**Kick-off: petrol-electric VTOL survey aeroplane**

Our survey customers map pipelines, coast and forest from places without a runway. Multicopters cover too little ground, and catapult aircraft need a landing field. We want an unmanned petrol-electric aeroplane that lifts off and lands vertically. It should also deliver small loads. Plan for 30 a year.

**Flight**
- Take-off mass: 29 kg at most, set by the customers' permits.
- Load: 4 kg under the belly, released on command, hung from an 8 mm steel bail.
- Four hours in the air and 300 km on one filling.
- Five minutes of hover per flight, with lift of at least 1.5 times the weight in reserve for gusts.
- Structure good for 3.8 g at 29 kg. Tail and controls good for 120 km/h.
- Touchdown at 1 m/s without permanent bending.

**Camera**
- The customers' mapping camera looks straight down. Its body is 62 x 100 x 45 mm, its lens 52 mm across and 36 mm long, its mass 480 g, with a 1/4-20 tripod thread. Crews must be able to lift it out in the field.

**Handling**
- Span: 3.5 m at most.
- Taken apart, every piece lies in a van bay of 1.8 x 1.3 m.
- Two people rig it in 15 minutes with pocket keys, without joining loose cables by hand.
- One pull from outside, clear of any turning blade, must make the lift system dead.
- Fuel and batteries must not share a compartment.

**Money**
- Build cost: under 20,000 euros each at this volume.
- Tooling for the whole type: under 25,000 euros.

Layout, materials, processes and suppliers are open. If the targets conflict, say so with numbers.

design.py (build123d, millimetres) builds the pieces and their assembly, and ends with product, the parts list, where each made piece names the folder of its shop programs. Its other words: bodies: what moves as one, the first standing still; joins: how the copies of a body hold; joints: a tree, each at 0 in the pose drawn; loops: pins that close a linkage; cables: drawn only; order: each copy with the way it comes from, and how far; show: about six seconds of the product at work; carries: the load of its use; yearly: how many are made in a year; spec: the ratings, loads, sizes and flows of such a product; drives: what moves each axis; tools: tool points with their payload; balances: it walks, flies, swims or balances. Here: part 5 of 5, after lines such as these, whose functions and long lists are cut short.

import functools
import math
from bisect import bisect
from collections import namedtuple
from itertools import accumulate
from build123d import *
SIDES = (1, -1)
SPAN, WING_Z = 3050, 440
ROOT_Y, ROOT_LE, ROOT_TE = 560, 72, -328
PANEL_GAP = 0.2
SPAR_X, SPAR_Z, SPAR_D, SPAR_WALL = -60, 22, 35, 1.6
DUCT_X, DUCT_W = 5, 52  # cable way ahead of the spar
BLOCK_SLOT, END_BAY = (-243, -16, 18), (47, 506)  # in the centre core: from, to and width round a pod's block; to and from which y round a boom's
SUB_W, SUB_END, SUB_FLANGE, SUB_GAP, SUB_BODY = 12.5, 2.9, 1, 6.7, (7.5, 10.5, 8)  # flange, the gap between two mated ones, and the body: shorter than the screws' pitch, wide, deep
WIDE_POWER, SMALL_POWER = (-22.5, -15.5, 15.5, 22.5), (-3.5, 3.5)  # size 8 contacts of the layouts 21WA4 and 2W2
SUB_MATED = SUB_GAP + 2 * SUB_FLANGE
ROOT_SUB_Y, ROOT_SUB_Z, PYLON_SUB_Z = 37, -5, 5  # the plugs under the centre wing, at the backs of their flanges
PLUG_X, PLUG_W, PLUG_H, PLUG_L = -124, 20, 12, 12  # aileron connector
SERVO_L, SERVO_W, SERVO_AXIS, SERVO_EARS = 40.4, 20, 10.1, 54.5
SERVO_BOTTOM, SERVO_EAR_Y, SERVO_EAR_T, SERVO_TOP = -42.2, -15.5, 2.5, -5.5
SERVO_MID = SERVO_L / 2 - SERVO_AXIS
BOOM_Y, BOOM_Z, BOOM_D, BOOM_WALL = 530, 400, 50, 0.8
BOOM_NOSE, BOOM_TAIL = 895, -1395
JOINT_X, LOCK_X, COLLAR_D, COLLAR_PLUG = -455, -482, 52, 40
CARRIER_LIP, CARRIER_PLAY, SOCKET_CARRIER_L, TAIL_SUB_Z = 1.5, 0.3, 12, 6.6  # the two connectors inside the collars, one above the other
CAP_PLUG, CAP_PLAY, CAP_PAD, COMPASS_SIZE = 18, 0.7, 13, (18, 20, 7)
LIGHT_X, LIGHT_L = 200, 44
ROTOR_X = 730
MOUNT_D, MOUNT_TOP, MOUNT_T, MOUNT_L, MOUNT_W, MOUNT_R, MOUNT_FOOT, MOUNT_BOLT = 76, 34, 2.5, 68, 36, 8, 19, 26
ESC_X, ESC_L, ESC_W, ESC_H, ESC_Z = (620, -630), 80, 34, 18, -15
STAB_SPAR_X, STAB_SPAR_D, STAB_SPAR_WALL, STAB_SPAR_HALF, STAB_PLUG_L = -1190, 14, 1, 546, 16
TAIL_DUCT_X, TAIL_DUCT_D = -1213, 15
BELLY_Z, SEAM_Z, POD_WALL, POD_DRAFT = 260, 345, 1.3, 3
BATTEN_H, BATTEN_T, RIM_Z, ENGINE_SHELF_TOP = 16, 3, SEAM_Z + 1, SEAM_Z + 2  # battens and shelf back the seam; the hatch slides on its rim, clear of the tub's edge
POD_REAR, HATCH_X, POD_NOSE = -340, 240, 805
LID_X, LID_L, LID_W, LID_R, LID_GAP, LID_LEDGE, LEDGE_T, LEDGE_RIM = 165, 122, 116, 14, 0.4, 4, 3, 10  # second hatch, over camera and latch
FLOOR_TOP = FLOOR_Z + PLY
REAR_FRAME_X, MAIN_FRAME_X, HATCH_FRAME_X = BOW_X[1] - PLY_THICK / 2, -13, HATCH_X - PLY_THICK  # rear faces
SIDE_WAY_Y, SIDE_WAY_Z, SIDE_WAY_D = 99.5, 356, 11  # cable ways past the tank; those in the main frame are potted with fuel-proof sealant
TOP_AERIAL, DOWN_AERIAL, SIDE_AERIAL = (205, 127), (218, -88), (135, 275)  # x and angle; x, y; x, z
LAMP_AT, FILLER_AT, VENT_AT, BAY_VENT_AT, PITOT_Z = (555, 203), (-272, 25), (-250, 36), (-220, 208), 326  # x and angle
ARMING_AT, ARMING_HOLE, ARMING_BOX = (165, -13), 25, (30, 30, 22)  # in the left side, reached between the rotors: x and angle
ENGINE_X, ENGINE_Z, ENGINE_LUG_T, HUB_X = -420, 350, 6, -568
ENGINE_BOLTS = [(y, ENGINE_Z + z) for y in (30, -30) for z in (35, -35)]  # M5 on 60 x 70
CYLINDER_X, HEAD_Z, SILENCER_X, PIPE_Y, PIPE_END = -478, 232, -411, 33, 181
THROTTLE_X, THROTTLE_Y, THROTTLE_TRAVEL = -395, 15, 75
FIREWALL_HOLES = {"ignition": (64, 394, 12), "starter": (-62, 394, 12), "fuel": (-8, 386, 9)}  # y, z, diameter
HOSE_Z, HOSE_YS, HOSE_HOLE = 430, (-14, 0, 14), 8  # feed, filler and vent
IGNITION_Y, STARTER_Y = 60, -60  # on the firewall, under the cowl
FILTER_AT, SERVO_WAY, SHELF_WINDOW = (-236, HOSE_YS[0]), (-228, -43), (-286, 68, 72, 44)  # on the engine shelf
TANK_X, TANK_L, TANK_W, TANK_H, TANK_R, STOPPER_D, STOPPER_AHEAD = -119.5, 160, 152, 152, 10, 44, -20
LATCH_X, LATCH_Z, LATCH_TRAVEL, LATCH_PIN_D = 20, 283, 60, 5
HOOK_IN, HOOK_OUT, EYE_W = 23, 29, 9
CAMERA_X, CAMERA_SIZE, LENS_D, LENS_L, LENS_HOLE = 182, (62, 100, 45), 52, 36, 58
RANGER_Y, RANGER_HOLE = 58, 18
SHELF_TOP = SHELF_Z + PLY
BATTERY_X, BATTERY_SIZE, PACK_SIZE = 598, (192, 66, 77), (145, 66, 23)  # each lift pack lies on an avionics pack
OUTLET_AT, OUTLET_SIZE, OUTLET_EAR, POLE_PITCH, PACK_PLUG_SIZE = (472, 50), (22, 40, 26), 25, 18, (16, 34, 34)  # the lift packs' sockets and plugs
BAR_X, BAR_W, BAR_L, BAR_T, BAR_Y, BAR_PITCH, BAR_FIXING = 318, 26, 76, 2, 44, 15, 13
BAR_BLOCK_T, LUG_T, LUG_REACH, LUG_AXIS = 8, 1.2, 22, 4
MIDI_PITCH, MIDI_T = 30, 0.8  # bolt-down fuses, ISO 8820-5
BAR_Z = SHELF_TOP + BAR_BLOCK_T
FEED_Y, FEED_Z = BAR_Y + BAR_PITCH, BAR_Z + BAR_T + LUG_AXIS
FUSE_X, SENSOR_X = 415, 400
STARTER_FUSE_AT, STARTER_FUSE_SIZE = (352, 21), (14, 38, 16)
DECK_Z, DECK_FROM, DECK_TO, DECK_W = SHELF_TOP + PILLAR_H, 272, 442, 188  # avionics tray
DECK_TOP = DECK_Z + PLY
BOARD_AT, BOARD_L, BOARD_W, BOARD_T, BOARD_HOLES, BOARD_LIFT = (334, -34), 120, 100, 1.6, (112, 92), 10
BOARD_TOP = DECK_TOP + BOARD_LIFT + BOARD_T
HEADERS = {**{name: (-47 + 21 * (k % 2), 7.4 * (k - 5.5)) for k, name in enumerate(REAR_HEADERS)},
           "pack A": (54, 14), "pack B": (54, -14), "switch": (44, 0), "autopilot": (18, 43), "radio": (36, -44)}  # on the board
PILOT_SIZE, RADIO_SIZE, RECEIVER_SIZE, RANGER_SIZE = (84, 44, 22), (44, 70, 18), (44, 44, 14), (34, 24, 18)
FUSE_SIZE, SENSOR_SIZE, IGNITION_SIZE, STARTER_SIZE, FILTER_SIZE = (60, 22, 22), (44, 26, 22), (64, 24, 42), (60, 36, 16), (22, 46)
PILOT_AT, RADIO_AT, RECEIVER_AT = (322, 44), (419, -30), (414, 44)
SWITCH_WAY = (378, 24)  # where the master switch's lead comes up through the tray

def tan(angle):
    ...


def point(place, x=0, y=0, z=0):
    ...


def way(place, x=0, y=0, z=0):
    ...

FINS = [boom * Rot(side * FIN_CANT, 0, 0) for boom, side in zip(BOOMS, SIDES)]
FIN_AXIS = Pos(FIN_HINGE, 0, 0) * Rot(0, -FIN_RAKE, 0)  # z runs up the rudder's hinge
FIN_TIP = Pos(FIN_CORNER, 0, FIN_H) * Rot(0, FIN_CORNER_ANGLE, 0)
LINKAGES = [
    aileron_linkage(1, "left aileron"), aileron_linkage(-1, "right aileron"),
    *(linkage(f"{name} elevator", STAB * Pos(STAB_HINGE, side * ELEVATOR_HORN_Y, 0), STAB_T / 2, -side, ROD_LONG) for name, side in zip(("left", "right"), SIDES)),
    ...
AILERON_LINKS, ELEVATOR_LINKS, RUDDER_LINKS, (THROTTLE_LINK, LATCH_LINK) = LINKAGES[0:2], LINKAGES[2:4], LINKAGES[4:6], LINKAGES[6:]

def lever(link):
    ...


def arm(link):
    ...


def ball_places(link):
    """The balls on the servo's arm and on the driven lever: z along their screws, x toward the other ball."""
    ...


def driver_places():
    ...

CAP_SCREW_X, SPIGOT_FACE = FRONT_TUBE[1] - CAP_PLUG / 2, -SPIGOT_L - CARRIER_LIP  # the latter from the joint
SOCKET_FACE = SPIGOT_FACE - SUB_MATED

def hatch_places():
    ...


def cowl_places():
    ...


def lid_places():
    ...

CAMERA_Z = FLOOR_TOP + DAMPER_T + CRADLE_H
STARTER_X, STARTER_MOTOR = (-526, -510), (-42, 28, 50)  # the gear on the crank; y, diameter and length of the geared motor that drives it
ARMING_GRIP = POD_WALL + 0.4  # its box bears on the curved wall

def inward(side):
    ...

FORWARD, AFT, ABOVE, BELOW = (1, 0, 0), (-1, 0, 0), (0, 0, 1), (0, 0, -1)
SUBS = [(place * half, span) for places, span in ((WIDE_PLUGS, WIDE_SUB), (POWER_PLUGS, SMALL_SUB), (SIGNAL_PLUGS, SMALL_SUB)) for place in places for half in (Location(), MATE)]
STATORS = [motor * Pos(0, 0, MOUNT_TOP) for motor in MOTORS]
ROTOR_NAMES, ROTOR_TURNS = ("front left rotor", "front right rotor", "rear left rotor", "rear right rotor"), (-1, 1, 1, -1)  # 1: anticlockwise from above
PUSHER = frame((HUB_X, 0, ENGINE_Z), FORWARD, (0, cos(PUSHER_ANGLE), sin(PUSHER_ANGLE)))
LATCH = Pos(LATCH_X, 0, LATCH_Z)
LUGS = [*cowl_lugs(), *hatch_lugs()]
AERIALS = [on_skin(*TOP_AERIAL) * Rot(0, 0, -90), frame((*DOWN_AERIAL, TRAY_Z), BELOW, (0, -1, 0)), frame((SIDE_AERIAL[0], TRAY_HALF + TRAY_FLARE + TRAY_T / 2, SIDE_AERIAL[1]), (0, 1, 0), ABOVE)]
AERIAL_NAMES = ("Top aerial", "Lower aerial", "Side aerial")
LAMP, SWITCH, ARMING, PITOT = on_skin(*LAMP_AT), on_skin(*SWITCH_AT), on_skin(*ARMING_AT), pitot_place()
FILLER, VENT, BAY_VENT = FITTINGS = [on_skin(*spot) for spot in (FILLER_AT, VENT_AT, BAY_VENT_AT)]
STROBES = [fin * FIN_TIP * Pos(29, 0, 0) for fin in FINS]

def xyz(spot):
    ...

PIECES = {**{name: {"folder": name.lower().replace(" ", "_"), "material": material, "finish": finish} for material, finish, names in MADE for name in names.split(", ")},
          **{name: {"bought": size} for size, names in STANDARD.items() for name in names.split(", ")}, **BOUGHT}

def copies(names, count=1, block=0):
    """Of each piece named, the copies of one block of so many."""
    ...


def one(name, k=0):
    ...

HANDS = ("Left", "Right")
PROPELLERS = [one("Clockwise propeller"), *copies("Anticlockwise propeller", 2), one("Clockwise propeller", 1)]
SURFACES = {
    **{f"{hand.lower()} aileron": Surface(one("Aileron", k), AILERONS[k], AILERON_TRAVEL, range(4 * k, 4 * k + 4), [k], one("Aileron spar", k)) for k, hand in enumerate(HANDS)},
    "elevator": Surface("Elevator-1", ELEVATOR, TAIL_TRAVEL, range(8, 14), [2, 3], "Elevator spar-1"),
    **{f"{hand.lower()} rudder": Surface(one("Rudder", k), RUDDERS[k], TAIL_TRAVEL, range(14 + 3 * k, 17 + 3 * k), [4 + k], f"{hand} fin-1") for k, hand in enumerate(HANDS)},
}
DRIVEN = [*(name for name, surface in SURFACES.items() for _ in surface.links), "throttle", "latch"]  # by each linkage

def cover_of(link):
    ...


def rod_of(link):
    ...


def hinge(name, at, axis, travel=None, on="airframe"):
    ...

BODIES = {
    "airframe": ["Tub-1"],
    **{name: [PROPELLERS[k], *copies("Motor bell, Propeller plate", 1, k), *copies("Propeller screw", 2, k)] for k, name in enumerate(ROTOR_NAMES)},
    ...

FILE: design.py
JOINTS = [
    *(hinge(name, place.position, (0, 0, turn)) for name, place, turn in zip(ROTOR_NAMES, STATORS, ROTOR_TURNS)),
    hinge("pusher", PUSHER.position, FORWARD),
    *(hinge(name, surface.place.position, way(surface.place, y=1), [-surface.travel, surface.travel]) for name, surface in SURFACES.items()),
    hinge("throttle", THROTTLE_LINK.axis.position, way(THROTTLE_LINK.axis, y=-1), [0, THROTTLE_TRAVEL]),
    hinge("latch", LATCH.position, way(LATCH_LINK.axis, y=1), [0, LATCH_TRAVEL]),
    *(hinge(f"{link.name} servo", arm(link).position, way(link.axis, y=1)) for link in LINKAGES),
    *(hinge(f"{link.name} rod", ball_places(link)[0].position, way(link.axis, y=1), on=f"{link.name} servo") for link in LINKAGES),
]
LOOPS = [{"between": [f"{link.name} rod", driven], "at": xyz(ball_places(link)[1].position), "axis": xyz(way(link.axis, y=1))} for link, driven in zip(LINKAGES, DRIVEN)]
DRIVES = [
    *({"joint": name, "by": copies("Motor base, Motor bell", 1, k), "rated": 2.5, "peak": 4, "speed": 6300 * 6} for k, name in enumerate(ROTOR_NAMES)),
    {"joint": "pusher", "by": ["Crankcase-1", "Crankshaft-1"], "rated": 3, "peak": 3.4, "speed": 8500 * 6},
    *({"joint": name, "by": copies("Servo, Servo arm", 1, DRIVEN.index(name)), "rated": 1.5 * DRIVEN.count(name), "peak": 3.2 * DRIVEN.count(name), "speed": 400} for name in dict.fromkeys(DRIVEN)),
]


# ---------------------------------------------------------------- the product: joins

def bond(pieces, *others, how="glue"):
    return [[piece, other, how] for piece in pieces for other in others]


def pairwise(first, second, how="glue"):
    return [[a, b, how] for a, b in zip(first, second)]


TALL_FRAMES, LOW_FRAMES = copies("Firewall, Rear frame, Main frame, Hatch frame"), [*copies("Nose frame A", 2), *copies("Nose frame B, Nose frame C")]
BATTENS, CENTRE_FRAME = copies("Rear batten, Front batten", 2), copies("End rib, Spar block, Boom block", 2)
JOINS = [
    *bond([*TALL_FRAMES, *LOW_FRAMES, *BATTENS, *copies("Floor, Engine shelf, Hatch rim, Status lamp, Pitot seat")], "Tub-1"), *bond(["Pitot probe-1"], "Pitot seat-1"),
    *bond([*TALL_FRAMES, *BATTENS, *copies("Tub, Engine shelf, Lid ledge")], "Deck-1"), *bond(["Deck carrier-1"], "Main frame-1"),
    *bond([*TALL_FRAMES[1:], *LOW_FRAMES[:3], *copies("Bow plate, Bow bearer", 2), *copies("Latch stand, Camera damper")], "Floor-1"), *bond(copies("Bow bearer", 2), "Rear frame-1", "Firewall-1"),
    *bond(["Tank tray-1"], "Floor-1", "Main frame-1"), *bond(["Engine shelf-1"], "Firewall-1", "Rear frame-1", "Servo frame-5"), *bond([*LOW_FRAMES, "Bus block-1"], "Equipment tray-1"),
    *bond(["Hatch-1", "Hatch hook-1"], "Hatch ring-1"), *bond(["Camera cradle-1"], "Camera damper-1"),
    *bond(copies("Screw lug", 6), "Firewall-1"), *bond(copies("Screw lug", 2, 3), "Hatch frame-1"),
    # These units sit on glued pads of hook-and-loop tape, and pull off for a change
    *bond(copies("Main fuse, Starter fuse, Current sensor"), "Equipment tray-1"), *bond(copies("Autopilot, Radio, Satellite receiver"), "Avionics tray-1"),
    *bond(copies("Ignition unit, Starter controller"), "Firewall-1"), *bond(["Fuel filter-1"], "Engine shelf-1"), *bond(["Rangefinder-1"], "Floor-1"), *pairwise(copies("Compass", 2), copies("Boom cap", 2)),
    # The inserts are knurled and melted in
    *pairwise(copies("Lug insert", 8), copies("Screw lug", 8), "press"), *pairwise(copies("Horn insert", 6), copies("Horn", 6), "press"), *bond(copies("Lid insert", 2), "Lid ledge-1", how="press"),
    *bond(copies("Latch cheek", 2), "Latch pin-1", how="press"), *bond(copies("Hole plug", 6), "Centre upper skin-1", how="snap"),
    *bond(["Arming plug-1"], "Arming socket-1", how="press"), *pairwise(copies("Battery plug", 2), copies("Battery socket", 2), "press"),  # their contacts' springs hold them, and a hand pulls them
    *bond(["Tank strap-1"], "Tank-1", "Tank tray-1", how="tie"),  # this strap and the batteries' are drawn tight and close by hook and loop
    *bond([*copies("End rib", 2), "Centre core-1"], "Centre upper skin-1"), *bond([*CENTRE_FRAME, "Centre core-1"], *copies("Centre lower skin, Centre spar, Rear spar")),
    *bond(["Centre upper skin-1"], "Centre lower skin-1"), *bond([*copies("End rib", 2), "Wing carrier-1"], "Centre core-1"), *pairwise(copies("Pylon carrier", 2), copies("End rib", 2)),
    *bond([*copies("Stabilizer rib", 2), *copies("Stabilizer core, Elevator spar")], "Stabilizer lower skin-1", "Stabilizer upper skin-1"),
    *bond([*copies("Stabilizer rib, Spar plug", 2), "Stabilizer core-1"], "Stabilizer spar-1"),
    *bond(copies("Front foot", 2), "Front bow-1"), *bond(copies("Foot", 2), "Landing bow-1"),
    *bond([*copies("Servo frame", 2, 1), "Stabilizer upper skin-1"], "Stabilizer lower skin-1"), *bond(copies("Stabilizer pin", 2), "Elevator spar-1"),
    *(join for k in range(4) for join in bond(copies("Controller shoe", 2, k), one("Speed controller", k))), *pairwise(copies("Phase bush", 4), copies("Motor mount", 4)),
]
for k, hand in enumerate(HANDS):
    skins, cores, panel_ribs = copies(f"{hand} lower skin, {hand} upper skin"), copies(f"{hand} inner core, {hand} outer core"), copies("Panel rib A, Panel rib B", 1, k)
    front, tail = one("Front boom", k), one("Tail boom", k)
    JOINS += [
        *bond(copies("Battery strap", 2, k), *copies("Lift battery, Avionics battery", 1, k), "Equipment tray-1", how="tie"),
        *bond([*panel_ribs, *cores, one("Aileron spar", k), f"{hand} wing tip-1"], *skins), *bond([one("Servo frame", k), skins[1]], skins[0]), *bond(cores, panel_ribs[1]),
        *bond([*panel_ribs, *cores, one("Spar nose", k)], one("Panel spar", k)), *bond([panel_ribs[0], cores[0], one("Pin nose", k)], one("Incidence pin", k)),
        *pairwise(copies("Panel plug, Panel socket", 1, k), copies("Panel rib A, End rib", 1, k)),
        *bond([*copies("Pylon, Spigot collar, Boom doubler, Light bush", 1, k), one(("Red light", "Green light")[k]), one("Boom dowel", 2 * k), *copies("Boom clamp", 2, k), *copies("Boom clamp", 2, 2 + k)], front),
        *bond([*copies("Socket collar, Lock fairing", 1, k), f"{hand} tail cone-1", one("Boom dowel", 2 * k + 1), *copies("Boom clamp", 2, 4 + k)], tail),
        *pairwise(copies("Spigot carrier, Duct bush", 1, k), copies("Spigot collar, Boom doubler", 1, k)),
        *bond([*copies("Fin pin", 2, k), f"{hand} fin-1"], f"{hand} tail cone-1"), *bond([*copies("Fin pin", 2, k), one("Strobe", k)], f"{hand} fin-1"),
    ]
for surface in SURFACES.values():
    JOINS += [*bond([one("Hinge eye", k) for k in surface.hinges], surface.copy), *bond([one("Hinge fork", k) for k in surface.hinges], surface.bearer)]


# ---------------------------------------------------------------- the product: order of assembly

def put(pieces, side=None, travel=0):
    return {"put": pieces, **({"from": xyz(side), "travel": travel} if side is not None else {})}


def group(name, steps, side, travel=0):
    """Built aside, and then put in along one way or a path of several."""
    return [{"group": name, "steps": steps}, put([f"@{name}"], side, travel) if travel else {"put": [f"@{name}"], "path": [xyz(move) for move in side]}]


def servo_steps(k):
    link = LINKAGES[k]
    into, side = way(link.seat, z=1), way(link.seat, y=link.hand)
    return [*group(f"{link.name} servo unit", [put([cover_of(link)]), put(copies("Servo, Servo arm", 1, k), into, 45), put(copies("Servo screw", 4, k), side, 12)], -into, 25),
            put(copies("Cover screw", 4, k), -into, 10)]


def rod_steps(k, *further):
    link = LINKAGES[k]
    ends = [put(copies("Link ball, Link socket", 1, 2 * k + end), way(place, x=-1), 10) for end, place in enumerate(ball_places(link))]
    side = way(link.seat, y=link.hand)
    return [*group(f"{link.name} pushrod", [put([rod_of(link)]), *ends], [side * 4, *(further or [way(link.seat, z=-40)])]), put(copies("Link screw", 2, k), side, 11)]


def surface_steps(name):
    surface = SURFACES[name]
    steps = [put([surface.copy]), *(put(copies("Hinge fork, Hinge eye", 1, k), way(surface.place, x=1), 16) for k in surface.hinges)]
    for k in surface.links:
        back, side = way(lever(LINKAGES[k]), z=1), way(lever(LINKAGES[k]), y=LINKAGES[k].hand)
        steps += [put([one("Horn", k)], -back, 10), put([one("Horn insert", k)], side, 6), put([one("Horn plate", k)], back, 10), put(copies("Horn screw", 2, k), back, 25)]
    return [*group(f"{name} with horns", steps, [way(surface.place, x=-16), way(lever(LINKAGES[surface.links[0]]), z=-40)]), *(step for k in surface.links for step in [*servo_steps(k), *rod_steps(k)])]


def sub_steps(k, half):
    """The k-th pair of D-subs: its plug, or with half = 1 its receptacle."""
    name, copy = next((name, k - first) for name, first in (("Tail", 6), ("Boom", 4), ("Wing", 0)) if k >= first)
    face = way(SUBS[2 * k + half][0], z=1)
    return [put([one(f"{name} {('plug', 'receptacle')[half]}", copy)], face, 12), put(copies("Connector screw", 2, 2 * k + half), face, 10)]


def carrier_steps(name, k, half, side, travel):
    return group(f"{name.lower()} {k + 1}", [put([one(name, k)]), *sub_steps(4 + k, half), *sub_steps(6 + k, half)], side, travel)


def lift_unit_steps(k):
    steps = [put([one("Motor mount", k)]), put([one("Phase bush", k)], BELOW, 20), put(copies("Motor base, Motor stator, Motor bell", 1, k), ABOVE, 20), put(copies("Motor screw", 4, k), BELOW, 25)]
    return [put(copies("Boom clamp", 2, 2 + k), BELOW, 10), put(copies("Boom sleeve", 2, 2 + k), BELOW, 53), *group(f"lift unit {k + 1}", steps, ABOVE, 30), put(copies("Mount bolt", 2, k), BELOW, 62)]


def controller_steps(k, *path):
    return [*group(f"controller {k + 1}", [put([one("Speed controller", k)]), put(copies("Controller shoe", 2, k), BELOW, 10)], path), put(copies("Shoe screw", 2, k), BELOW, 12)]


def front_boom_steps(k):
    cap = group(f"{HANDS[k].lower()} cap", [put([one("Boom cap", k)]), put([one("Compass", k)], AFT, 22)], FORWARD, 25)
    return [put([one("Front boom", k)]), put([one("Light bush", k)], BELOW, 10), put([one(("Red light", "Green light")[k])], FORWARD, 700), *controller_steps(k, (300, 0, 0)), *lift_unit_steps(k),
            *cap, put([one("Boom cap screw", k)], BELOW, 12), put([one("Spigot collar", k)], AFT, 45), put([one("Boom dowel", 2 * k)], BELOW, 10), *carrier_steps("Spigot carrier", k, 1, AFT, 40),
            put(copies("Boom clamp", 2, k), BELOW, 10), put(copies("Boom sleeve", 2, k), BELOW, 53), put([one("Boom doubler", k)], ABOVE, 10), put([one("Duct bush", k)], ABOVE, 20), *sub_steps(2 + k, 1),
            put([one("Pylon", k)], ABOVE, 60), put(copies("Boom saddle", 2, k), ABOVE, 60)]


def tail_boom_steps(k):
    hand, up = HANDS[k], way(FINS[k] * FIN_AXIS, z=1)
    return [put([one("Tail boom", k)]), put([one("Socket collar", k)], FORWARD, 45), *controller_steps(2 + k, (0, 0, 6), (230, 0, 0)), *lift_unit_steps(2 + k),
            *carrier_steps("Socket carrier", k, 0, FORWARD, 85), put([one("Plug screw", k)], ABOVE, 12), put([one("Lock nut", k)], BELOW, 10), put([one("Lock fairing", k)], BELOW, 15),
            put([f"{hand} tail cone-1"], AFT, 40), put([one("Boom dowel", 2 * k + 1)], BELOW, 10), put(copies("Fin pin", 2, k), up, 50), put([f"{hand} fin-1"], up, 45),
            put([one("Strobe", k)], way(STROBES[k], z=1), 10), *surface_steps(f"{hand.lower()} rudder")]


def panel_steps(k):
    hand, side = HANDS[k], SIDES[k]
    tubes = [put(copies("Panel spar, Incidence pin, Panel plug", 1, k), inward(side), 660), put(copies("Spar nose, Pin nose", 1, k), inward(side), 15)]
    return [put([f"{hand} lower skin-1"]), put(copies("Panel rib A, Panel rib B, Aileron spar, Servo frame", 1, k), ABOVE, 60), *tubes, put(copies(f"{hand} inner core, {hand} outer core"), ABOVE, 60),
            put([f"{hand} upper skin-1"], ABOVE, 60), put([f"{hand} wing tip-1"], inward(-side), 20), *surface_steps(f"{hand.lower()} aileron")]


def aerial_steps(k):
    return [put([one(AERIAL_NAMES[k])], way(AERIALS[k], z=1), 10), put([one("Aerial nut", k)], way(AERIALS[k], z=-1), 8)]


def fitting_steps(k):
    return [put([("Filler-1", "Tank vent-1", "Bay vent-1")[k]], way(FITTINGS[k], z=1), 16), put([one("Fitting nut", k)], way(FITTINGS[k], z=-1), 14)]


def firewall_path(y, z):
    """To a stud of the engine's mounts; the lower ones are reached through the shelf's windows."""
    aside = [[0, math.copysign(SHELF_WINDOW[1], y) - y, 0]] if z < ENGINE_Z else []
    return [[50, 0, 0], *aside, [0, 0, 160]]


def each_outward(name, places, travel):
    return [put([one(name, k)], way(place, z=1), travel) for k, place in enumerate(places)]


ENGINE_STEPS = [put(copies("Crankcase, Crankshaft, Throttle lever, Silencer, Plug cap")), put(copies("Engine standoff", 4), FORWARD, 20), put(copies("Engine screw", 4), AFT, 18), put(copies("Engine buffer", 4), FORWARD, 22)]
EQUIPMENT_STEPS = [
    put(["Equipment tray-1"]), put([*copies("Bus block, Main fuse, Starter fuse, Current sensor"), *copies("Battery stop, Battery socket", 2), *copies("Tray pillar", 4)], ABOVE, 20),
    put(copies("Stop screw, Socket screw", 4), ABOVE, 18), put(copies("Lower pillar screw, Stop washer, Socket nut", 4), BELOW, 12), put(copies("Stop nut", 4), BELOW, 12),
    put(copies("Terminal nut", 14), ABOVE, 12), put(copies("Bus bar", 2), ABOVE, 20), put(copies("Bar screw, Branch fuse", 4), ABOVE, 20), put(copies("Cable lug", 10), ABOVE, 20),
    put(copies("Terminal screw", 14), ABOVE, 12)]
AVIONICS_STEPS = [
    put(["Avionics tray-1"]), put([*copies("Autopilot, Radio, Satellite receiver"), *copies("Board spacer", 4)], ABOVE, 20), put(copies("Spacer screw", 4), BELOW, 20),
    put(["Supply board-1"], ABOVE, 20), put(copies("Board screw", 4), ABOVE, 10)]
LATCH_STEPS = [put(["Latch cheek-1"]), *(put([copy], inward(1), 20) for copy in ("Latch pin-1", "Latch hook-1", "Latch cheek-2"))]
CENTRE_STEPS = [
    put(["Centre lower skin-1"]), put([*CENTRE_FRAME, "Wing carrier-1"], ABOVE, 60), put(copies("Centre spar, Rear spar"), inward(1), 2 * ROOT_Y + 5), put(copies("Pylon carrier", 2), ABOVE, 60),
    *(put([one("Panel socket", k)], inward(-side), 15) for k, side in enumerate(SIDES)), *(step for k in range(4) for step in sub_steps(k, 0)),
    put(["Centre core-1"], ABOVE, 60), put(["Centre upper skin-1"], ABOVE, 60)]
TAIL_STEPS = [
    put(["Stabilizer lower skin-1"]), put(["Elevator spar-1"], ABOVE, 30), put([*copies("Stabilizer rib", 2), *copies("Servo frame", 2, 1)], ABOVE, 30),
    put(["Stabilizer spar-1"], inward(1), 2 * STAB_SPAR_HALF),
    *(put(copies("Spar plug, Stabilizer pin", 1, k), inward(-side), 30) for k, side in enumerate(SIDES)),
    put(["Stabilizer core-1"], ABOVE, 30), put(["Stabilizer upper skin-1"], ABOVE, 30), *surface_steps("elevator"),
    *(step for k, side in enumerate(SIDES) for step in [*group(f"{HANDS[k].lower()} tail boom", tail_boom_steps(k), inward(-side), 50), put([one("Stabilizer screw", k)], inward(-side), 20)])]
ORDER = [
    put(["Tub-1"]), {"put": ["Pitot seat-1"], "path": [[-20, 0, 0], [0, 0, 40]]}, put(["Pitot probe-1"], FORWARD, 18), *fitting_steps(2),
    put(["Floor-1"], ABOVE, 100), put(copies("Bow plate", 2), ABOVE, 100), put([*TALL_FRAMES[2:], *LOW_FRAMES], ABOVE, 100),
    *group("rear frame with firewall", [put(["Rear frame-1"]), put(copies("Bow bearer", 2), AFT, 30), put(["Firewall-1"], AFT, 10)], ABOVE, 100),
    put(["Tank tray-1"], ABOVE, 180), put(["Engine shelf-1"], ABOVE, 120), put(["Servo frame-5"], ABOVE, 120),
    *({"put": copies("Rear batten, Front batten", 1, k), "path": [[0, -5 * side, 0], [0, 0, 120]]} for k, side in enumerate(SIDES)),
    put(copies("Front bow, Landing bow"), BELOW, 30), put([*copies("Bow screw", 8), *copies("Front foot, Foot", 2)], BELOW, 30),
    *group("latch unit", LATCH_STEPS, ABOVE, 200), put(copies("Cheek screw", 4), BELOW, 15), put(copies("Latch stand, Camera damper, Rangefinder"), ABOVE, 180), *servo_steps(7), *rod_steps(7),
    *group("camera unit", [put(["Camera cradle-1"]), put(["Camera-1"], ABOVE, 45), put(["Camera screw-1"], AFT, 12)], ABOVE, 190),
    *group("load tray with aerials", [put(["Load tray-1"]), *aerial_steps(1), *aerial_steps(2), put(copies("Tray spacer", 4), ABOVE, 15)], BELOW, 70),
    put(copies("Tray screw", 4), BELOW, 28), put(copies("Tray washer", 4), ABOVE, 12), put(copies("Tray nut", 4), ABOVE, 12),
    put(["Status lamp-1"], way(LAMP, z=1), 10), put(["Arming socket-1"], way(ARMING, z=-1), 10), put(["Arming nut-1"], way(ARMING, z=1), 10),
    *group("engine with mounts", ENGINE_STEPS, AFT, 60),
    *({"put": [one(name, k)], "path": firewall_path(*bolt)} for name in ("Firewall washer", "Firewall nut") for k, bolt in enumerate(ENGINE_BOLTS)),
    put(copies("Wing bracket", 4), ABOVE, 50), put(copies("Bracket washer", 8), FORWARD, 18), put(copies("Bracket screw", 8), FORWARD, 18),
    *servo_steps(6), *rod_steps(6, (95, 0, 0), (0, 0, 100)), put(["Fuel filter-1"], ABOVE, 100), put(copies("Ignition unit, Starter controller"), AFT, 50),
    put(["Deck carrier-1"], ABOVE, 30), *sub_steps(0, 1), *sub_steps(1, 1),
    *group("equipment", EQUIPMENT_STEPS, ABOVE, 180), put(["Master switch-1"], way(SWITCH, z=-1), 18), put(["Switch nut-1"], way(SWITCH, z=1), 16), put(["Hatch rim-1"], ABOVE, 130),
    put(copies("Screw lug", 6), AFT, 10), put(copies("Screw lug", 2, 3), FORWARD, 10), *each_outward("Lug insert", LUGS, 6), *group("avionics", AVIONICS_STEPS, ABOVE, 110), put(copies("Upper pillar screw", 4), ABOVE, 12),
    *group("deck with fittings", [put(["Deck-1"]), *aerial_steps(0), *fitting_steps(0), *fitting_steps(1), put(["Lid ledge-1"], BELOW, 20), *each_outward("Lid insert", lid_places(), 8)], ABOVE, 120),
    put(["Tank-1"], ABOVE, 180), {"put": ["Tank strap-1"], "in_place": "tied"}, put(["Camera lid-1"], ABOVE, 20), *each_outward("Lid screw", lid_places(), 8),
    put(["Cowl-1"], AFT, 260), *each_outward("Cowl screw", cowl_places(), 10),
    put(["Pusher-1"], AFT, 25), put(["Pusher plate-1"], AFT, 10), put(copies("Pusher screw", 4), AFT, 38),
    *group("centre wing", CENTRE_STEPS, ABOVE, 40), put(copies("Wing bolt", 4), ABOVE, 75),
    *(step for k, hand in enumerate(HANDS) for step in group(f"{hand.lower()} front boom", front_boom_steps(k), BELOW, 40)), put(copies("Boom bolt", 4), BELOW, 82),
    *group("tail", TAIL_STEPS, AFT, 70), put(copies("Lock bolt", 2), ABOVE, 62),
    *(step for k, hand in enumerate(HANDS) for step in group(f"{hand.lower()} panel", panel_steps(k), inward(-SIDES[k]), 260)), put(copies("Panel screw", 2), ABOVE, 30),
    *each_outward("Hole plug", driver_places(), 12),
    *(put([copy], ABOVE, 100) for copy in copies("Avionics battery, Lift battery", 2)), {"put": copies("Battery strap", 4), "in_place": "tied"}, put(copies("Battery plug", 2), ABOVE, 20),
    *group("hatch with ring", [put(["Hatch-1"]), put(["Hatch ring-1"], BELOW, 10), put(["Hatch hook-1"], BELOW, 10)], [(12, 0, 0), (0, 0, 130)]), *each_outward("Hatch screw", hatch_places(), 12),
    put(PROPELLERS, ABOVE, 15), put(copies("Propeller plate", 4), ABOVE, 10), put(copies("Propeller screw", 8), ABOVE, 22), put(["Arming plug-1"], way(ARMING, z=1), 25),
]


# ---------------------------------------------------------------- the product: cables and hoses

BEND = 3.2  # diameters
FEED_D, POWER_D, TRUNK_D, PHASE_WIRE_D, LOOM_D, LEAD_D, HOSE_D = 8, 5, 6, 3.5, 4, 2.5, 5
RED, BLACK_LEAD, GREY, HOSE = "red rubber", "black rubber", "grey rubber", "yellow rubber"
SUB_DEPTH, LANE_Y, LANE_END = SUB_MATED + SUB_BODY[2], 62, LID_X - LID_L / 2 - 10  # the harness passes at both sides of the camera, which lifts out between
RECEPTACLE_Z, PYLON_Z = WING_Z + ROOT_SUB_Z - SUB_DEPTH, WING_Z - BOOM_Z + PYLON_SUB_Z - SUB_DEPTH


def cable(d, finish, *corners):
    """Straight runs between the corners, and a round bend at each."""
    spots = [Vector(corner) for corner in corners]
    ways = [(b - a).normalized() for a, b in zip(spots, spots[1:])]
    through = [(spots[0], ways[0])]
    for spot, before, after in zip(spots[1:], ways, ways[1:]):
        back = BEND * d * tan(before.get_angle(after) / 2)
        through += [(spot - before * back, before), (spot + after * back, after)]
    return {"d": d, "finish": finish, "through": [["airframe", xyz(spot), xyz(along)] for spot, along in [*through, (spots[-1], ways[-1])]]}


def header(name, level):
    """From a header on the board up to a level."""
    x, y = (a + b for a, b in zip(BOARD_AT, HEADERS[name]))
    return [(x, y, BOARD_TOP), (x, y, level)]


def past_camera(y, level):
    return [(x, y, level) for x in (HATCH_X + 4, LANE_END)]


def out_of_nose(name, y, level):
    return [*header(name, level), *past_camera(y, level)]

def to_wing(d, finish, side, contact, *corners):
    """By these corners up into a receptacle under the wing, at so far outward of its middle."""
    y, level = side * (ROOT_SUB_Y + contact), corners[-1][2]
    return cable(d, finish, *corners, (DUCT_X + 40, y, level), (DUCT_X, y, level), (DUCT_X, y, RECEPTACLE_Z))


def along_wing(d, finish, side, contact):
    """Through the duct, from a contact of the plug over the pod to the like one of the plug over a boom."""
    y, x = side * (ROOT_SUB_Y + contact), DUCT_X + contact
    rank = sorted([*WIDE_POWER, 0], reverse=True).index(contact)
    return cable(d, finish, *((x, y, WING_Z + z) for x, y, z in ((DUCT_X, y, ROOT_SUB_Z + SUB_BODY[2]), (DUCT_X, y, 20 + 5.8 * rank), (x, side * BOOM_Y, 30 + 2.7 * rank),
                                                                  (x, side * BOOM_Y, PYLON_SUB_Z + SUB_BODY[2]))))


def from_pylon(d, finish, side, contact, y, level, *corners):
    """From a boom's receptacle down to a level, and on by these corners."""
    return cable(d, finish, *in_boom(side, (DUCT_X + contact, y, PYLON_Z), (DUCT_X + contact, y, level), *corners))


def in_boom(side, *corners):
    """Corners as x, outward and up from a boom's axis."""
    return [(x, side * (BOOM_Y + y), BOOM_Z + z) for x, y, z in corners]


def to_servo(link, run=14, x=2 * SERVO_MID):
    return [point(link.seat, x, link.hand * (SERVO_BOTTOM - away), SERVO_W / 2) for away in (run, 0)]


def to_fitting(place, inside, run):
    return [point(place, z=-inside - run), point(place, z=-inside)]


def past_tank(side, y, z):
    return [(x, side * (SIDE_WAY_Y + y), SIDE_WAY_Z + z) for x in (MAIN_FRAME_X + 40, REAR_FRAME_X - 8)]


def onto_autopilot(x, y, level):
    return [(PILOT_AT[0] + x, PILOT_AT[1] + y, z) for z in (level, DECK_TOP + PILOT_SIZE[2])]


def off_radio(y, level):
    return [(RADIO_AT[0], RADIO_AT[1] + y, z) for z in (DECK_TOP + RADIO_SIZE[2], level)]


def along_feed(side, x0, x1):
    return cable(FEED_D, RED if side > 0 else BLACK_LEAD, (x0, side * FEED_Y, FEED_Z), (x1, side * FEED_Y, FEED_Z))


def through_firewall(name, start, end, aside=0):
    y, z, _ = FIREWALL_HOLES[name]
    return [(start, y + aside, z), (end, y + aside, z)]


def past_shelf(name, top, aside=0):
    """Over the engine's shelf, through the firewall, and down into the top of a unit behind it."""
    corners = through_firewall(name, -312, POD_REAR - 10, aside)
    y = corners[0][1]
    return [(-245, math.copysign(80, y) + aside, SIDE_WAY_Z), (-290, y, SIDE_WAY_Z), *corners, (POD_REAR - 10, y, top)]


def side_cables(k):
    side, hand = SIDES[k], HANDS[k].lower()
    socket_x, plug_x = JOINT_X + SPIGOT_FACE + SUB_BODY[2], JOINT_X + SOCKET_FACE - SUB_BODY[2]
    front_esc, rear_esc, fin, low, high = ESC_X[0] - ESC_L / 2, ESC_X[1] + ESC_L / 2, FINS[k], -TAIL_SUB_Z, TAIL_SUB_Z
    out = [along_wing(TRUNK_D, GREY, side, 0)]
    for pole, finish, lug, riser in ((1, RED, MIDI_PITCH + LUG_REACH, HATCH_X + 10), (-1, BLACK_LEAD, LUG_REACH, HATCH_X + 17)):
        for end, lane, terminals in ((1, LANE_Y + 9, (2, -1)), (-1, LANE_Y + 3, (0, -2))):
            y, z, level, contact = pole * (BAR_Y + terminals[side != pole] * BAR_PITCH), FEED_Z + MIDI_T * (pole > 0), 373 - 3 * pole, end * WIDE_POWER[2 + (pole > 0)]
            pin, lie, run = side * SMALL_POWER[pole > 0], side * pole, 6 + 3 * pole  # plus is the left contact in both collars, so that the front booms are wired alike
            onward = [(80, 8 * pole, run), (front_esc - 60, 8 * pole, low), (front_esc, 8 * pole, low)] if end > 0 else \
                [(-65, 8 * lie, run), (-300, 8 * lie, low), (socket_x + 16, 6.5 * lie, low), (socket_x + 5, pin, low), (socket_x, pin, low)]
            out += [to_wing(POWER_D, finish, side, contact, (BAR_X - lug, y, z), (riser, y, z), (riser, side * lane, level), (LANE_END, side * lane, level)),
                    along_wing(POWER_D, finish, side, contact), from_pylon(POWER_D, finish, side, contact, 0, run, *onward)]
        out.append(cable(POWER_D, finish, *in_boom(side, (plug_x, pin, low), (rear_esc, pin, low))))
    for end, esc in zip(SIDES, ESC_X):
        for past, z, x, y in ((6.5, -8, 1.5, 2.6), (-6.5, -8, 1.5, -2.6), (6.5, -3, -3, 0)):
            x = end * (ROTOR_X + x)
            out.append(cable(PHASE_WIRE_D, BLACK_LEAD, *in_boom(side, (esc + end * ESC_L / 2, past, z), (x, past, z), (x, y, 20), (x, y, MOUNT_TOP))))
    for n, name in enumerate(("aileron", "rudder", "elevator", "boom")):
        out.append(to_wing(LEAD_D, GREY, side, 8 - 4 * n, *out_of_nose(f"{hand} {name}", side * LANE_Y, 389 + 3 * n)))
    aileron_y, across_y, pack_y = side * (ROOT_SUB_Y - 9), side * (END_BAY[1] + 6), side * 12
    return out + [
        to_wing(LEAD_D, GREY, side, -8, *onto_autopilot(-30, 4 * side, 401)[::-1], *past_camera(side * (LANE_Y - 4), 401)),
        from_pylon(LEAD_D, GREY, side, 4, 0, -3, (front_esc, 0, -3)),
        from_pylon(LEAD_D, GREY, side, 1, -3, -12, (LIGHT_X, 0, -12), (LIGHT_X, 0, -BOOM_D / 2)),
        from_pylon(LEAD_D, GREY, side, 1, 3, -6, (70, 14, -6), (160, 14, 9), (ROTOR_X + 45, 12, 9),
                   *((CAP_SCREW_X - COMPASS_SIZE[0] / 2 - run, 5, COMPASS_SIZE[2] / 2 - CAP_PAD) for run in (20, 0))),
        from_pylon(LOOM_D, GREY, side, -3, 0, -5, (-65, -13, -5), (-300, -13, high), (socket_x + 18, -6, high), (socket_x + 5, -3.5, high), (socket_x, -3.5, high)),
        cable(LEAD_D, GREY, *((x, y, WING_Z + z) for x, y, z in ((DUCT_X - 3, aileron_y, ROOT_SUB_Z + SUB_BODY[2]), (DUCT_X - 3, aileron_y, 14), (DUCT_X - 12, side * 70, 47), (DUCT_X - 12, across_y, 47),
                                                                 (SPAR_X - 25, across_y, 47), (PLUG_X, across_y, SPAR_Z), (PLUG_X, side * (ROOT_Y - PLUG_L), SPAR_Z)))),
        cable(LEAD_D, GREY, *((PLUG_X, side * y, WING_Z + SPAR_Z) for y in (ROOT_Y + PANEL_GAP + PLUG_L, 900)), *to_servo(AILERON_LINKS[k], 12, 28)),
        cable(LEAD_D, GREY, *in_boom(side, (plug_x, 0, high - 3), (plug_x - 20, 0, high - 3), (rear_esc + 15, 0, 0), (rear_esc, 0, 0))),
        cable(LEAD_D, GREY, *in_boom(side, (plug_x, -4, high), (plug_x - 20, -4, high), (rear_esc, -11, 13), (TAIL_DUCT_X + 15, -11, 13), (TAIL_DUCT_X - 2, -5, 5), (TAIL_DUCT_X - 2, -24, 1)),
              (TAIL_DUCT_X - 2, side * 330, BOOM_Z), *to_servo(ELEVATOR_LINKS[k], 10, 28)),
        cable(LEAD_D, GREY, *in_boom(side, (plug_x, 4, high), (plug_x - 20, 4, high), (rear_esc, 11, 11), (TAIL_DUCT_X + 18, 11, 12)),
              point(fin, TAIL_DUCT_X - 3, 0, 13), point(fin, TAIL_DUCT_X - 3, 0, 40), *to_servo(RUDDER_LINKS[k], 10)),
        cable(LEAD_D, GREY, *in_boom(side, (plug_x, 1, high + 2), (plug_x - 20, 1, high + 2), (rear_esc, 10, 15), (TAIL_DUCT_X + 24, 10, 15)),
              *(point(fin, TAIL_DUCT_X + x, 0, z) for x, z in ((3, 16), (3, 36), (35, 62), (13, 150))), *(point(fin * FIN_TIP, 18, 0, z) for z in (-25, 0))),
        cable(POWER_D, RED, *((x, pack_y, z) for x, z in ((BATTERY_X - PACK_SIZE[0] / 2, 303), (OUTLET_AT[0] + 16, 303), (OUTLET_AT[0] + 16, 410))), *header(("pack A", "pack B")[k], 410)[::-1]),
        *(cable(FEED_D, RED if pole == side else BLACK_LEAD, *((x, side * (OUTLET_AT[1] + pole * POLE_PITCH / 2), z) for x, z in PACK_LOOP)) for pole in SIDES),
    ]


def to_starter(side, finish, start, level):
    return cable(3, finish, start, (*start[:2], level), (HATCH_X + 40, -78, level), (HATCH_X - 30, -78, level), (LANE_END, -90, SIDE_WAY_Z + 2), *past_tank(-1, side * 1.8, 2),
                 *past_shelf("starter", STARTER_TOP, -side * 1.8))


STOPPER_X, FILTER_TOP = TANK_X + STOPPER_AHEAD, ENGINE_SHELF_TOP + FILTER_SIZE[1]
NIPPLE_X, OUTLET_X, PACK_PLUG_TOP = STOPPER_X - STOPPER_D / 2 - 8, OUTLET_AT[0] - OUTLET_SIZE[0] / 2, SHELF_TOP + OUTLET_SIZE[2] / 2 + PACK_PLUG_SIZE[2]
BATTERY_TOP = SHELF_TOP + PACK_SIZE[2] + BATTERY_SIZE[2]
PACK_LOOP = [(OUTLET_AT[0], PACK_PLUG_TOP), (OUTLET_AT[0], BATTERY_TOP + 27), (OUTLET_AT[0] + 53, BATTERY_TOP + 27), (OUTLET_AT[0] + 53, BATTERY_TOP)]  # slack, to pull a pack's plug
ARMING_IN, ARMING_OUT = (point(ARMING, ARMING_BOX[0] / 2, side * 7, -ARMING_GRIP - ARMING_BOX[2] + 6) for side in (-1, 1))
IGNITION_END, STARTER_END, IGNITION_TOP, STARTER_TOP = POD_REAR - IGNITION_SIZE[2], POD_REAR - STARTER_SIZE[2], ENGINE_Z + IGNITION_SIZE[0] / 2, ENGINE_Z + STARTER_SIZE[0] / 2
BAR_TAP, STARTER_FUSE_TOP = (BAR_X + BAR_FIXING, 36, BAR_Z + BAR_T), SHELF_TOP + STARTER_FUSE_SIZE[2]  # the starter's wires are soldered to the bars
CABLES = [
    *side_cables(0), *side_cables(1),
    along_feed(1, OUTLET_X, FUSE_X + FUSE_SIZE[0] / 2),
    cable(FEED_D, RED, *((FUSE_X - FUSE_SIZE[0] / 2 - run, FEED_Y, FEED_Z) for run in (0, 10)), (BAR_X + 10, 80, ARMING_IN.Z), (HATCH_X - 20, 80, ARMING_IN.Z), ARMING_IN + (10, 0, 0), ARMING_IN),
    cable(FEED_D, RED, ARMING_OUT, ARMING_OUT + (12, 0, 0), (HATCH_X + 10, FEED_Y, FEED_Z + 2), (BAR_X - LUG_REACH - 10, FEED_Y, FEED_Z + 2), (BAR_X - LUG_REACH, FEED_Y, FEED_Z)),
    along_feed(-1, OUTLET_X, SENSOR_X + SENSOR_SIZE[0] / 2), along_feed(-1, SENSOR_X - SENSOR_SIZE[0] / 2, BAR_X + LUG_REACH),
    cable(FEED_D, BLACK_LEAD, *((OUTLET_AT[0], side * (OUTLET_AT[1] - OUTLET_SIZE[1] / 2), FEED_Z) for side in SIDES)),
    cable(3, RED, BAR_TAP, (*BAR_TAP[:2], 322), *((STARTER_FUSE_AT[0] + 1, BAR_TAP[1], z) for z in (322, STARTER_FUSE_TOP))),
    to_starter(1, RED, (STARTER_FUSE_AT[0], 7, STARTER_FUSE_TOP), 331), to_starter(-1, BLACK_LEAD, (BAR_TAP[0], -BAR_TAP[1], BAR_TAP[2]), 327),
    cable(LEAD_D, RED, *((STARTER_FUSE_AT[0] + 4, 14, z) for z in (STARTER_FUSE_TOP, 324)), *((SENSOR_X - 14, -FEED_Y, z) for z in (324, SHELF_TOP + SENSOR_SIZE[2]))),
    cable(LEAD_D, RED, *to_fitting(SWITCH, POD_WALL + 14, 20)[::-1], (*SWITCH_WAY, 324), (*SWITCH_WAY, 395), *header("switch", 395)[::-1]),
    cable(LOOM_D, GREY, *header("autopilot", 396), *onto_autopilot(8, -4, 396)),
    cable(LEAD_D, GREY, *header("radio", 388), *off_radio(-28, 388)[::-1]),
    cable(LEAD_D, GREY, (RECEIVER_AT[0] - RECEIVER_SIZE[0] / 2, RECEIVER_AT[1], DECK_TOP + 7), (PILOT_AT[0] + PILOT_SIZE[0] / 2, RECEIVER_AT[1], DECK_TOP + 7)),
    cable(LEAD_D, GREY, (SENSOR_X, -FEED_Y, SHELF_TOP + SENSOR_SIZE[2]), (SENSOR_X, -FEED_Y, 332), (DECK_TO + 8, 12, 332), (DECK_TO + 8, 12, 390), *onto_autopilot(34, -14, 390)),
    cable(LEAD_D, GREY, *to_fitting(LAMP, 6, 16)[::-1], (DECK_TO + 10, -80, 318), (DECK_TO + 10, -80, 402), *onto_autopilot(26, -8, 402)),
    cable(LEAD_D, GREY, (PILOT_AT[0] - PILOT_SIZE[0] / 2, RANGER_Y, 368), (CAMERA_X, RANGER_Y, 368), (CAMERA_X, RANGER_Y, FLOOR_TOP + RANGER_SIZE[2])),
    cable(LEAD_D, GREY, *header("camera", 384), (HATCH_X, -44, 384), *((CAMERA_X, -44, z) for z in (384, CAMERA_Z + CAMERA_SIZE[2]))),
    cable(LEAD_D, GREY, *out_of_nose("latch", LANE_Y + 14, 386)[:-1], (125, LANE_Y + 18, 386), (116, LANE_Y + 16, 340), *to_servo(LATCH_LINK, 22)),
    cable(LEAD_D, GREY, *out_of_nose("throttle", -LANE_Y - 8, 386), *past_tank(-1, 0, -2), (SERVO_WAY[0] - 4, -72, 374), (*SERVO_WAY, 370), (*SERVO_WAY, 324), *to_servo(THROTTLE_LINK, 24)),
    cable(3, GREY, *out_of_nose("ignition", LANE_Y + 8, 386), *past_tank(1, 0, -2), *past_shelf("ignition", IGNITION_TOP)),
    cable(LEAD_D, GREY, *((POD_REAR - 7, y, z) for y, z in ((IGNITION_Y - 7, IGNITION_TOP), (IGNITION_Y - 7, 406), (STARTER_Y + 12, 406), (STARTER_Y + 12, STARTER_TOP)))),
    cable(LEAD_D, GREY, (PILOT_AT[0] - PILOT_SIZE[0] / 2, LANE_Y, 362), (LANE_END, LANE_Y, 362), *past_tank(1, 0, 2)[:1], *((STOPPER_X, SIDE_WAY_Y, z) for z in (SIDE_WAY_Z + 2, 402)),
          (STOPPER_X, 78, HOSE_Z), (STOPPER_X, STOPPER_D / 2, HOSE_Z)),
    cable(LEAD_D, BLACK_LEAD, *off_radio(-12, 406), (HATCH_FRAME_X - 4, -56, 406), *to_fitting(AERIALS[0], 7, 18)),
    cable(LEAD_D, BLACK_LEAD, *off_radio(-20, 406), (HATCH_X + 30, -70, 406), (HATCH_X + 6, -79, 381), (*DOWN_AERIAL, 376), point(AERIALS[1], z=-7)),
    cable(LEAD_D, BLACK_LEAD, *off_radio(4, 406), (HATCH_X + 4, 56, 406), (SIDE_AERIAL[0], 86, 406), *to_fitting(AERIALS[2], 7, 25)),
    cable(5, BLACK_LEAD, *((IGNITION_END - run, IGNITION_Y, 334) for run in (0, 30)), (CYLINDER_X, 44, 322), (CYLINDER_X, 44, HEAD_Z - 13), (CYLINDER_X, 20, HEAD_Z - 13)),
    cable(LEAD_D, GREY, *((IGNITION_END - run, IGNITION_Y, 360) for run in (0, 30)), (CYLINDER_X - 10, 42, ENGINE_Z + 4), (CYLINDER_X - 10, 26.7, ENGINE_Z + 4)),
    cable(5, BLACK_LEAD, *((STARTER_END - run, STARTER_Y, ENGINE_Z) for run in (0, 30)), *((STARTER_X[1] + 1 + STARTER_MOTOR[2] + run, STARTER_MOTOR[0], ENGINE_Z) for run in (20, 0))),
    cable(4, HOSE, *to_fitting(PITOT, 12, 50)[::-1], (715, 74, PITOT_Z), (DECK_TO + 10, 74, PITOT_Z), (DECK_TO + 10, 74, 396), *onto_autopilot(34, 8, 396)),
    cable(HOSE_D, HOSE, (NIPPLE_X, HOSE_YS[0], HOSE_Z), (*FILTER_AT, HOSE_Z), (*FILTER_AT, FILTER_TOP)),
    cable(HOSE_D, HOSE, *((x, FILTER_AT[1], FIREWALL_HOLES["fuel"][1]) for x in (FILTER_AT[0] - FILTER_SIZE[0] / 2, -275)), *through_firewall("fuel", -310, POD_REAR - 50),
          (POD_REAR - 50, FIREWALL_HOLES["fuel"][0], ENGINE_Z + 16)),
    cable(HOSE_D, HOSE, *((x, HOSE_YS[1], HOSE_Z) for x in (NIPPLE_X, FILLER_AT[0])), *to_fitting(FILLER, 14, 24)),
    cable(HOSE_D, HOSE, *((x, HOSE_YS[2], HOSE_Z) for x in (NIPPLE_X, VENT_AT[0])), *to_fitting(VENT, 14, 18)),
]

product = {
    "name": "InnoVTOL-3S petrol-electric VTOL survey aeroplane",
    "yearly": 30,
    "balances": True,
    "pieces": PIECES,
    "bodies": BODIES,
    "joins": JOINS,
    "joints": JOINTS,
    "loops": LOOPS,
    "drives": DRIVES,
    "tools": [{"on": "Latch hook-1", "at": [LATCH_X, 0, LATCH_Z - HOOK_IN], "payload_kg": 4}],
    # Lift rail: two 6S packs, each on its own plug, in series: 44.4 V 16 Ah; 120 A in hover, which they give for six minutes, and 290 A for seconds. Plus runs through a 175 A fuse
    #   and the arming plug in the pod's left side, one pull on which stops all rotors and the starter, and minus through the current sensor, each on 16 mm2 to its bus bar. A pair of
    #   6 mm2 wires behind a 70 A fuse runs to each 80 A controller (30 A in hover, 72 A for seconds), through the connectors under the wing and in the pylons, the rear pairs also
    #   through those in the collars; their crimp contacts unclip, so that a controller comes out with its leads. Three 4 mm2 phases run on to each motor, which the controller senses
    #   and brakes through them. A pair of 1.5 mm2 behind a 20 A fuse feeds the starter's controller, whose three-core lead ends at the starter; a sense lead from that fuse brings the
    #   rail's voltage to the current sensor.
    # Servo rail: two 2S packs, 7.4 V, on the supply board each through a 30 A fuse, a shunt and a 60 A transistor; the autopilot reads the voltage and current of each. The master
    #   switch only shuts these transistors, so that a broken switch leaves them on. With the rails below they give 5.5 A in flight, which their 30 Ah last for over four hours, and 35 A
    #   with all servos stalled. Each servo (4 A at stall) has its own 5 A fuse, 10 A outlet, three 0.5 mm2 cores and 7.5 A contacts. A four-core lead to each boom carries the rail, fused
    #   at 1 A, to the band of light and the strobe, and the signals of both controllers. In the wing all these run as one trunk, and to the tail's connector as one loom.
    # Logic rail: 5 V 3 A from two converters on the board, each on its own pack, fuse and transistor ahead of the servo rail's, so that no short there stops it. It runs by a loom with
    #   all signals to the autopilot. The autopilot feeds and reads the satellite receiver, the rangefinder, the current sensor, the tank's level sensor, the status lamp, and a compass
    #   in the nose of each boom, far from the lift current. A hose brings it the pitot pressure; the static pressure is the pod's.
    # Peripheral rails: 7.4 V, each limited to 2 A, for the radio with its three aerials, and for the camera.
    # Ignition rail: 7.4 V 0.7 A through a 2 A fuse and a transistor switch on the board, which stops the engine on command or when the signal is lost. Its loom brings back speed and head
    #   temperature, which the ignition unit reads through one lead from the engine, and carries the start signal, which a short lead passes on to the starter's controller.
    # Fuel: the carburettor's own pump draws from the weighted pickup through the filter; filler and vent end at the tank's stopper. The vent lies high in the left side,
    #   clear of the exhaust, and its float shuts it against liquid; the tank is filled to 3.3 litres. The hoses are NBR, wired on their barbs.
    "cables": CABLES,
    "order": ORDER,
    "show": [
        {"move": {"left aileron": 20, "right aileron": 20, "elevator": 25, "left rudder": 25, "right rudder": -25}, "seconds": 0.7},
        {"move": {"left aileron": -20, "right aileron": -20, "elevator": -25, "left rudder": -25, "right rudder": 25}, "seconds": 0.8},
        {"move": {**dict.fromkeys(SURFACES, 0), **dict.fromkeys(ROTOR_NAMES, 1080), "pusher": 360}, "seconds": 1.5, "steady": True},
        {"move": {**dict.fromkeys(ROTOR_NAMES, 2160), "pusher": 1800, "throttle": THROTTLE_TRAVEL, "elevator": 10}, "seconds": 1.7, "steady": True},
        {"move": {"pusher": 3240, "elevator": 0, "latch": LATCH_TRAVEL}, "seconds": 1.3, "steady": True},
    ],
    "carries": [{"on": ["Latch hook-1"], "newtons": 150}],  # 4 kg at 3.8 g
    "spec": {"size": [BOOM_NOSE - BOOM_TAIL, SPAN, 690], "volts": 44.4,
             "grams": 22000},
}
